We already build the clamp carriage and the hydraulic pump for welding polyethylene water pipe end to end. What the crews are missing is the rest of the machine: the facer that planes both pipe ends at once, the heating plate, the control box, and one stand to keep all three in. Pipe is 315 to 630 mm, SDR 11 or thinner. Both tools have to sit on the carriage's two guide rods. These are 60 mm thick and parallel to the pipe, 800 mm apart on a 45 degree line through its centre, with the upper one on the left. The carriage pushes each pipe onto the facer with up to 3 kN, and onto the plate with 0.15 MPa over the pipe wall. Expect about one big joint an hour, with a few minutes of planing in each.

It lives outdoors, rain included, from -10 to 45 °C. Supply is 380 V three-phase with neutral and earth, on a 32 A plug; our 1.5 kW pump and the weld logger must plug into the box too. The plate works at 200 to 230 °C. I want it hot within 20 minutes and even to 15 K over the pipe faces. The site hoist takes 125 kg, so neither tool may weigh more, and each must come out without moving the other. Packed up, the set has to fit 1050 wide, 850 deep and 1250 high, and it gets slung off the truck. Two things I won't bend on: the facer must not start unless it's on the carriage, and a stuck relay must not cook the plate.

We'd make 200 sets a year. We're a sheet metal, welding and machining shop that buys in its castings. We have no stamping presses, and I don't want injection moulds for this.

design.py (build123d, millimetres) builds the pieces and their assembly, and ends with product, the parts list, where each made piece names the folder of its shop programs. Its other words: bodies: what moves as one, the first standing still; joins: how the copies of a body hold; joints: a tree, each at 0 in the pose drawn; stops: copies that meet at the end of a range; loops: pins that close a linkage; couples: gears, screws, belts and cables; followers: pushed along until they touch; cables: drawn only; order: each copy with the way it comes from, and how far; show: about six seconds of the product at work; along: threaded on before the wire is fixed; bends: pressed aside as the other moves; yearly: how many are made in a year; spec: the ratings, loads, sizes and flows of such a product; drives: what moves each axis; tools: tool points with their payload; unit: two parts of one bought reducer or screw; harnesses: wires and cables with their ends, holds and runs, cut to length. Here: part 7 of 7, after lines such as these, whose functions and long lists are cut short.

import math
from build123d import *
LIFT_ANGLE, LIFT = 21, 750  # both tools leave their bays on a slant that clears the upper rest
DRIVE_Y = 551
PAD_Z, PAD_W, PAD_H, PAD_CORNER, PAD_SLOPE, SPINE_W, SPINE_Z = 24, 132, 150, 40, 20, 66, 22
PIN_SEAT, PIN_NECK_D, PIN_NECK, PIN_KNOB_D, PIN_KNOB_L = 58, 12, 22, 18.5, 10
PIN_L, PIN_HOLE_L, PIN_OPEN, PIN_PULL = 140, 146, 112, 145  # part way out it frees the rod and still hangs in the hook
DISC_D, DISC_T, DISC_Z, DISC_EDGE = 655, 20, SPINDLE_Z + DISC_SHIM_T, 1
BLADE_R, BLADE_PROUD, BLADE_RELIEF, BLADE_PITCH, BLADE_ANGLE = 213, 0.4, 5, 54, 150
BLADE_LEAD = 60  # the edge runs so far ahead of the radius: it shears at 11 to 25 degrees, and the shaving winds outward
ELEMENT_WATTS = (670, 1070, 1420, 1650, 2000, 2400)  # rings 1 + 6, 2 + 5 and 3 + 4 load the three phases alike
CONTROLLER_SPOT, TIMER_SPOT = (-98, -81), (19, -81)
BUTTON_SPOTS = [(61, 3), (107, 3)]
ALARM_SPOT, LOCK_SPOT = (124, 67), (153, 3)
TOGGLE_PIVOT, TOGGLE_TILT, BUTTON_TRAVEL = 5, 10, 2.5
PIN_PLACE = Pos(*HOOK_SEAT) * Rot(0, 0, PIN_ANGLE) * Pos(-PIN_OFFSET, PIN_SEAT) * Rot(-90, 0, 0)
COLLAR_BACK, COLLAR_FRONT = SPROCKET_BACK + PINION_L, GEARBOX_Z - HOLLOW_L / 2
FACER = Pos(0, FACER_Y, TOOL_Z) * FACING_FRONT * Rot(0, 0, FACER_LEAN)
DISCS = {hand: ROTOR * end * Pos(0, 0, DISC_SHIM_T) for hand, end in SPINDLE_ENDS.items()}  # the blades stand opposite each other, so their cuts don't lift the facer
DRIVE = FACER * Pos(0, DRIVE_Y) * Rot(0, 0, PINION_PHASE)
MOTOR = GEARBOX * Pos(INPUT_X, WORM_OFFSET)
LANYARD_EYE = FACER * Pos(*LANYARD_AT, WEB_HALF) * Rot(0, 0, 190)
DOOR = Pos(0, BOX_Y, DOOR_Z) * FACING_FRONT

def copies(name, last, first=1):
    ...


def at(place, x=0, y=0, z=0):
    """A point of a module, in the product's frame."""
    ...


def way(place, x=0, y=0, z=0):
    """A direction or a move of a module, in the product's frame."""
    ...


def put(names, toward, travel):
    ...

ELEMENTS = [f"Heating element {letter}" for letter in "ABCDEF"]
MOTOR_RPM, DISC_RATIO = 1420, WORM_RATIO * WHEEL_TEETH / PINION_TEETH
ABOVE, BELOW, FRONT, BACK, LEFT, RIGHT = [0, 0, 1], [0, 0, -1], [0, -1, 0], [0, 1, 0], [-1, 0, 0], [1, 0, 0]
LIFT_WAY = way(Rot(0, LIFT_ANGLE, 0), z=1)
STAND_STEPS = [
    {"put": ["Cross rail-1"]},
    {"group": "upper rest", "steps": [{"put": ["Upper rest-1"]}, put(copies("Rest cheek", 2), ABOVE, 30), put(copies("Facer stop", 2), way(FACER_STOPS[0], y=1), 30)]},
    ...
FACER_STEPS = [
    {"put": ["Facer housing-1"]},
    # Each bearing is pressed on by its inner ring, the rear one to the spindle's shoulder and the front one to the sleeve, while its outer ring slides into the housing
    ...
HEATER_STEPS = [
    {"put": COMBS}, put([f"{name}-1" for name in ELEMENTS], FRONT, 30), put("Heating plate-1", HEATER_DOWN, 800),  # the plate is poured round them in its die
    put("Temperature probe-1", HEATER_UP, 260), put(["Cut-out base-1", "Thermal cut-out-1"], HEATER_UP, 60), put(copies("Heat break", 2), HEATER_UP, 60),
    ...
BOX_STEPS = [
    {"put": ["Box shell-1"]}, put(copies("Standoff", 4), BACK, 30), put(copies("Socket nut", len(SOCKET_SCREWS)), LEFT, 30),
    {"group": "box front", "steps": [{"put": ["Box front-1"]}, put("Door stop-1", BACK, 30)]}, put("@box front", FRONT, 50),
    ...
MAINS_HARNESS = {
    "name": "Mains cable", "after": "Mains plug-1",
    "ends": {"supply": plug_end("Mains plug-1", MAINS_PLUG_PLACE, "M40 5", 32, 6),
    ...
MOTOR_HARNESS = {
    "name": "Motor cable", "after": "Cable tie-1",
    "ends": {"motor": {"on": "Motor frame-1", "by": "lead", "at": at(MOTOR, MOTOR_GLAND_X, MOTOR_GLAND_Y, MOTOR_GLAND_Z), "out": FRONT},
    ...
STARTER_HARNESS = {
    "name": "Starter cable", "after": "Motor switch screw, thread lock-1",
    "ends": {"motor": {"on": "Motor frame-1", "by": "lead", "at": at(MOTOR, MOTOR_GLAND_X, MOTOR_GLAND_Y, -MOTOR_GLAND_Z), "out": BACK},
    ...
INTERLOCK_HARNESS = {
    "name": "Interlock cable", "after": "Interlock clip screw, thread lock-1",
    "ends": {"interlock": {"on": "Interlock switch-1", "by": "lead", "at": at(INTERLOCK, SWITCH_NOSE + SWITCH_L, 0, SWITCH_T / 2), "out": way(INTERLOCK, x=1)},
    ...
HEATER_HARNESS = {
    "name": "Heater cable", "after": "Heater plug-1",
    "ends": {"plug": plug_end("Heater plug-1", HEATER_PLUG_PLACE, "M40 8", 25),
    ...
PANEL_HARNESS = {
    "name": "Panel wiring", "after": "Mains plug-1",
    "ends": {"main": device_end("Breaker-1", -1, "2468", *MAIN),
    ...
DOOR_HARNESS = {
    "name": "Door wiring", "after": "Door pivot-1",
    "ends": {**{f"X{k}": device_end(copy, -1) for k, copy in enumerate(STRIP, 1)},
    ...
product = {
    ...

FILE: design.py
    "tools": [{"on": f"Blade-{k}", "at": at(DISCS[hand], BLADE_R, -hand * BLADE_LEAD, DISC_T), "payload_kg": 0} for k, hand in ((1, 1), (2, -1))],  # the carriage carries the pipes
    # Supply: 380 V 3N+PE, 21 A, by the mains cable to the C25 breaker with its 30 mA residual-current trip and the busbar; control 220 V from L2 and N, and the voltmeter, behind the 2 A fuses
    # Heater, 9.2 kW, 14 A: C16 breaker, ammeter, heater contactor, limit contactor, heater socket, heater cable; its thermocouple reaches the controller by the same plug
    # Coils, both behind the heating switch: the controller's relay cycles the heater contactor; the cut-out on the plate, through the heater cable, holds the limit contactor in
    # Facer motor, 1.5 kW, 3.5 A: motor breaker, facer socket, motor cable, and by the starter cable through the no-volt switch, which drops out when the interlock leaves the guide rod or the emergency stop is struck
    # Pump, 1.5 kW, 3.5 A, behind the second motor breaker, and data logger: they stand apart, and their lines end at their sockets
    "harnesses": [MAINS_HARNESS, MOTOR_HARNESS, STARTER_HARNESS, INTERLOCK_HARNESS, HEATER_HARNESS, PANEL_HARNESS, DOOR_HARNESS],
    # The lanyard ends in a swaged loop round the lock pin's neck
    "cables": [{"d": 1.5, "finish": "stainless steel", "through": [
        ["facer", at(LANYARD_EYE, 34, 0, 3.6), way(LANYARD_EYE, x=1)], ["facer", at(FACER, -241, 331, 34), way(FACER, 0.2, -0.4, 1)], ["facer", at(FACER, -222, 306, 54), way(FACER, 1, -0.2, 0.2)],
        ["facer", at(FACER, -222, 330, 50), way(FACER, -0.7, 0.6, -0.3)], ["facer", at(FACER, -275, 362, 26), way(FACER, -0.8, 0.6, -0.3)],
        ["facer", at(FACER, -316, 379, 16), way(FACER, -1, 0, -0.3)], ["lock pin", at(FACER * PIN_PLACE, PIN_NECK_D / 2, 0, PIN_NECK - 4), way(FACER * PIN_PLACE, x=-1)]]}],
    "order": [
        *STAND_STEPS,
        {"group": "control box", "steps": BOX_STEPS}, {"put": ["@control box"], "path": [[0, 0, 5], [0, 21.3, 0], [0, 0, 420]]},
        put(copies("Crush sleeve", 2), FRONT, 120), put(copies("Box washer", 2), FRONT, 100), put(copies("Box bolt", 2), FRONT, 140), {"put": copies("Box nut", 2), "path": [[0, 25, 0], [0, 0, 260]]},
        {"group": "heater", "steps": HEATER_STEPS}, put("@heater", LIFT_WAY, LIFT),
        {"group": "facer", "steps": FACER_STEPS}, put("@facer", LIFT_WAY, LIFT), put("Lock pin-1", way(FACER * PIN_PLACE, z=1), PIN_PULL + 15),
        {"put": ["Ball plunger-1", "Plunger ball-1"], "path": [[0, 60, 0], [0, 0, 150]]},
    ],
    "show": [
        {"move": {"lock pin": PIN_OPEN, "heating switch": 2 * TOGGLE_TILT}, "seconds": 0.5},
        {"move": {"facer lift": LIFT}, "seconds": 1.2},
        {"move": {"discs": 360}, "seconds": 3.2, "steady": True},
        {"move": {"facer lift": 0}, "seconds": 1},
        {"move": {"heater lift": LIFT, "lock pin": 0, "timer switch": 2 * TOGGLE_TILT, "door lock": 90}, "seconds": 1.2},
        {"move": {"heater lift": 0, "door": 100}, "seconds": 1.2},
    ],
    "spec": {"grams": 185000, "volts": 380, "watts": sum(ELEMENT_WATTS) + 1500, "size": [920, 771, 1130], "hot": {"Heating plate-1": 230, **{f"{name}-1": 260 for name in ELEMENTS}},
             "use": "outdoor", "celsius": [-10, 45], "rpm": MOTOR_RPM, "loads": [{"joint": "discs", "newton_metres": 600}],
             "mates": [["Door-1", "cutout 48", at(DOOR, *CONTROLLER_SPOT), FRONT], ["Door-1", "22 hole", at(DOOR, *ALARM_SPOT), FRONT], ["Door-1", "16 hole", at(DOOR, *BUTTON_SPOTS[0]), FRONT],
                       ["Facer housing-1", "worm box 063 drive", at(FACER, 0, DRIVE_Y, PAD_Z), FRONT], ["Drive shaft-1", "keyed shaft 40", at(DRIVE, z=COLLAR_BACK), BACK],
                       ["Drive sprocket-1", "keyed hub 40", at(DRIVE, z=COLLAR_BACK), FRONT],
                       ["Gearbox case-1", "IEC 90 B14 input", at(MOTOR), way(MOTOR, x=1)], ["Motor frame-1", "IEC 90 B14 motor", at(MOTOR), way(MOTOR, x=-1)]]},
}
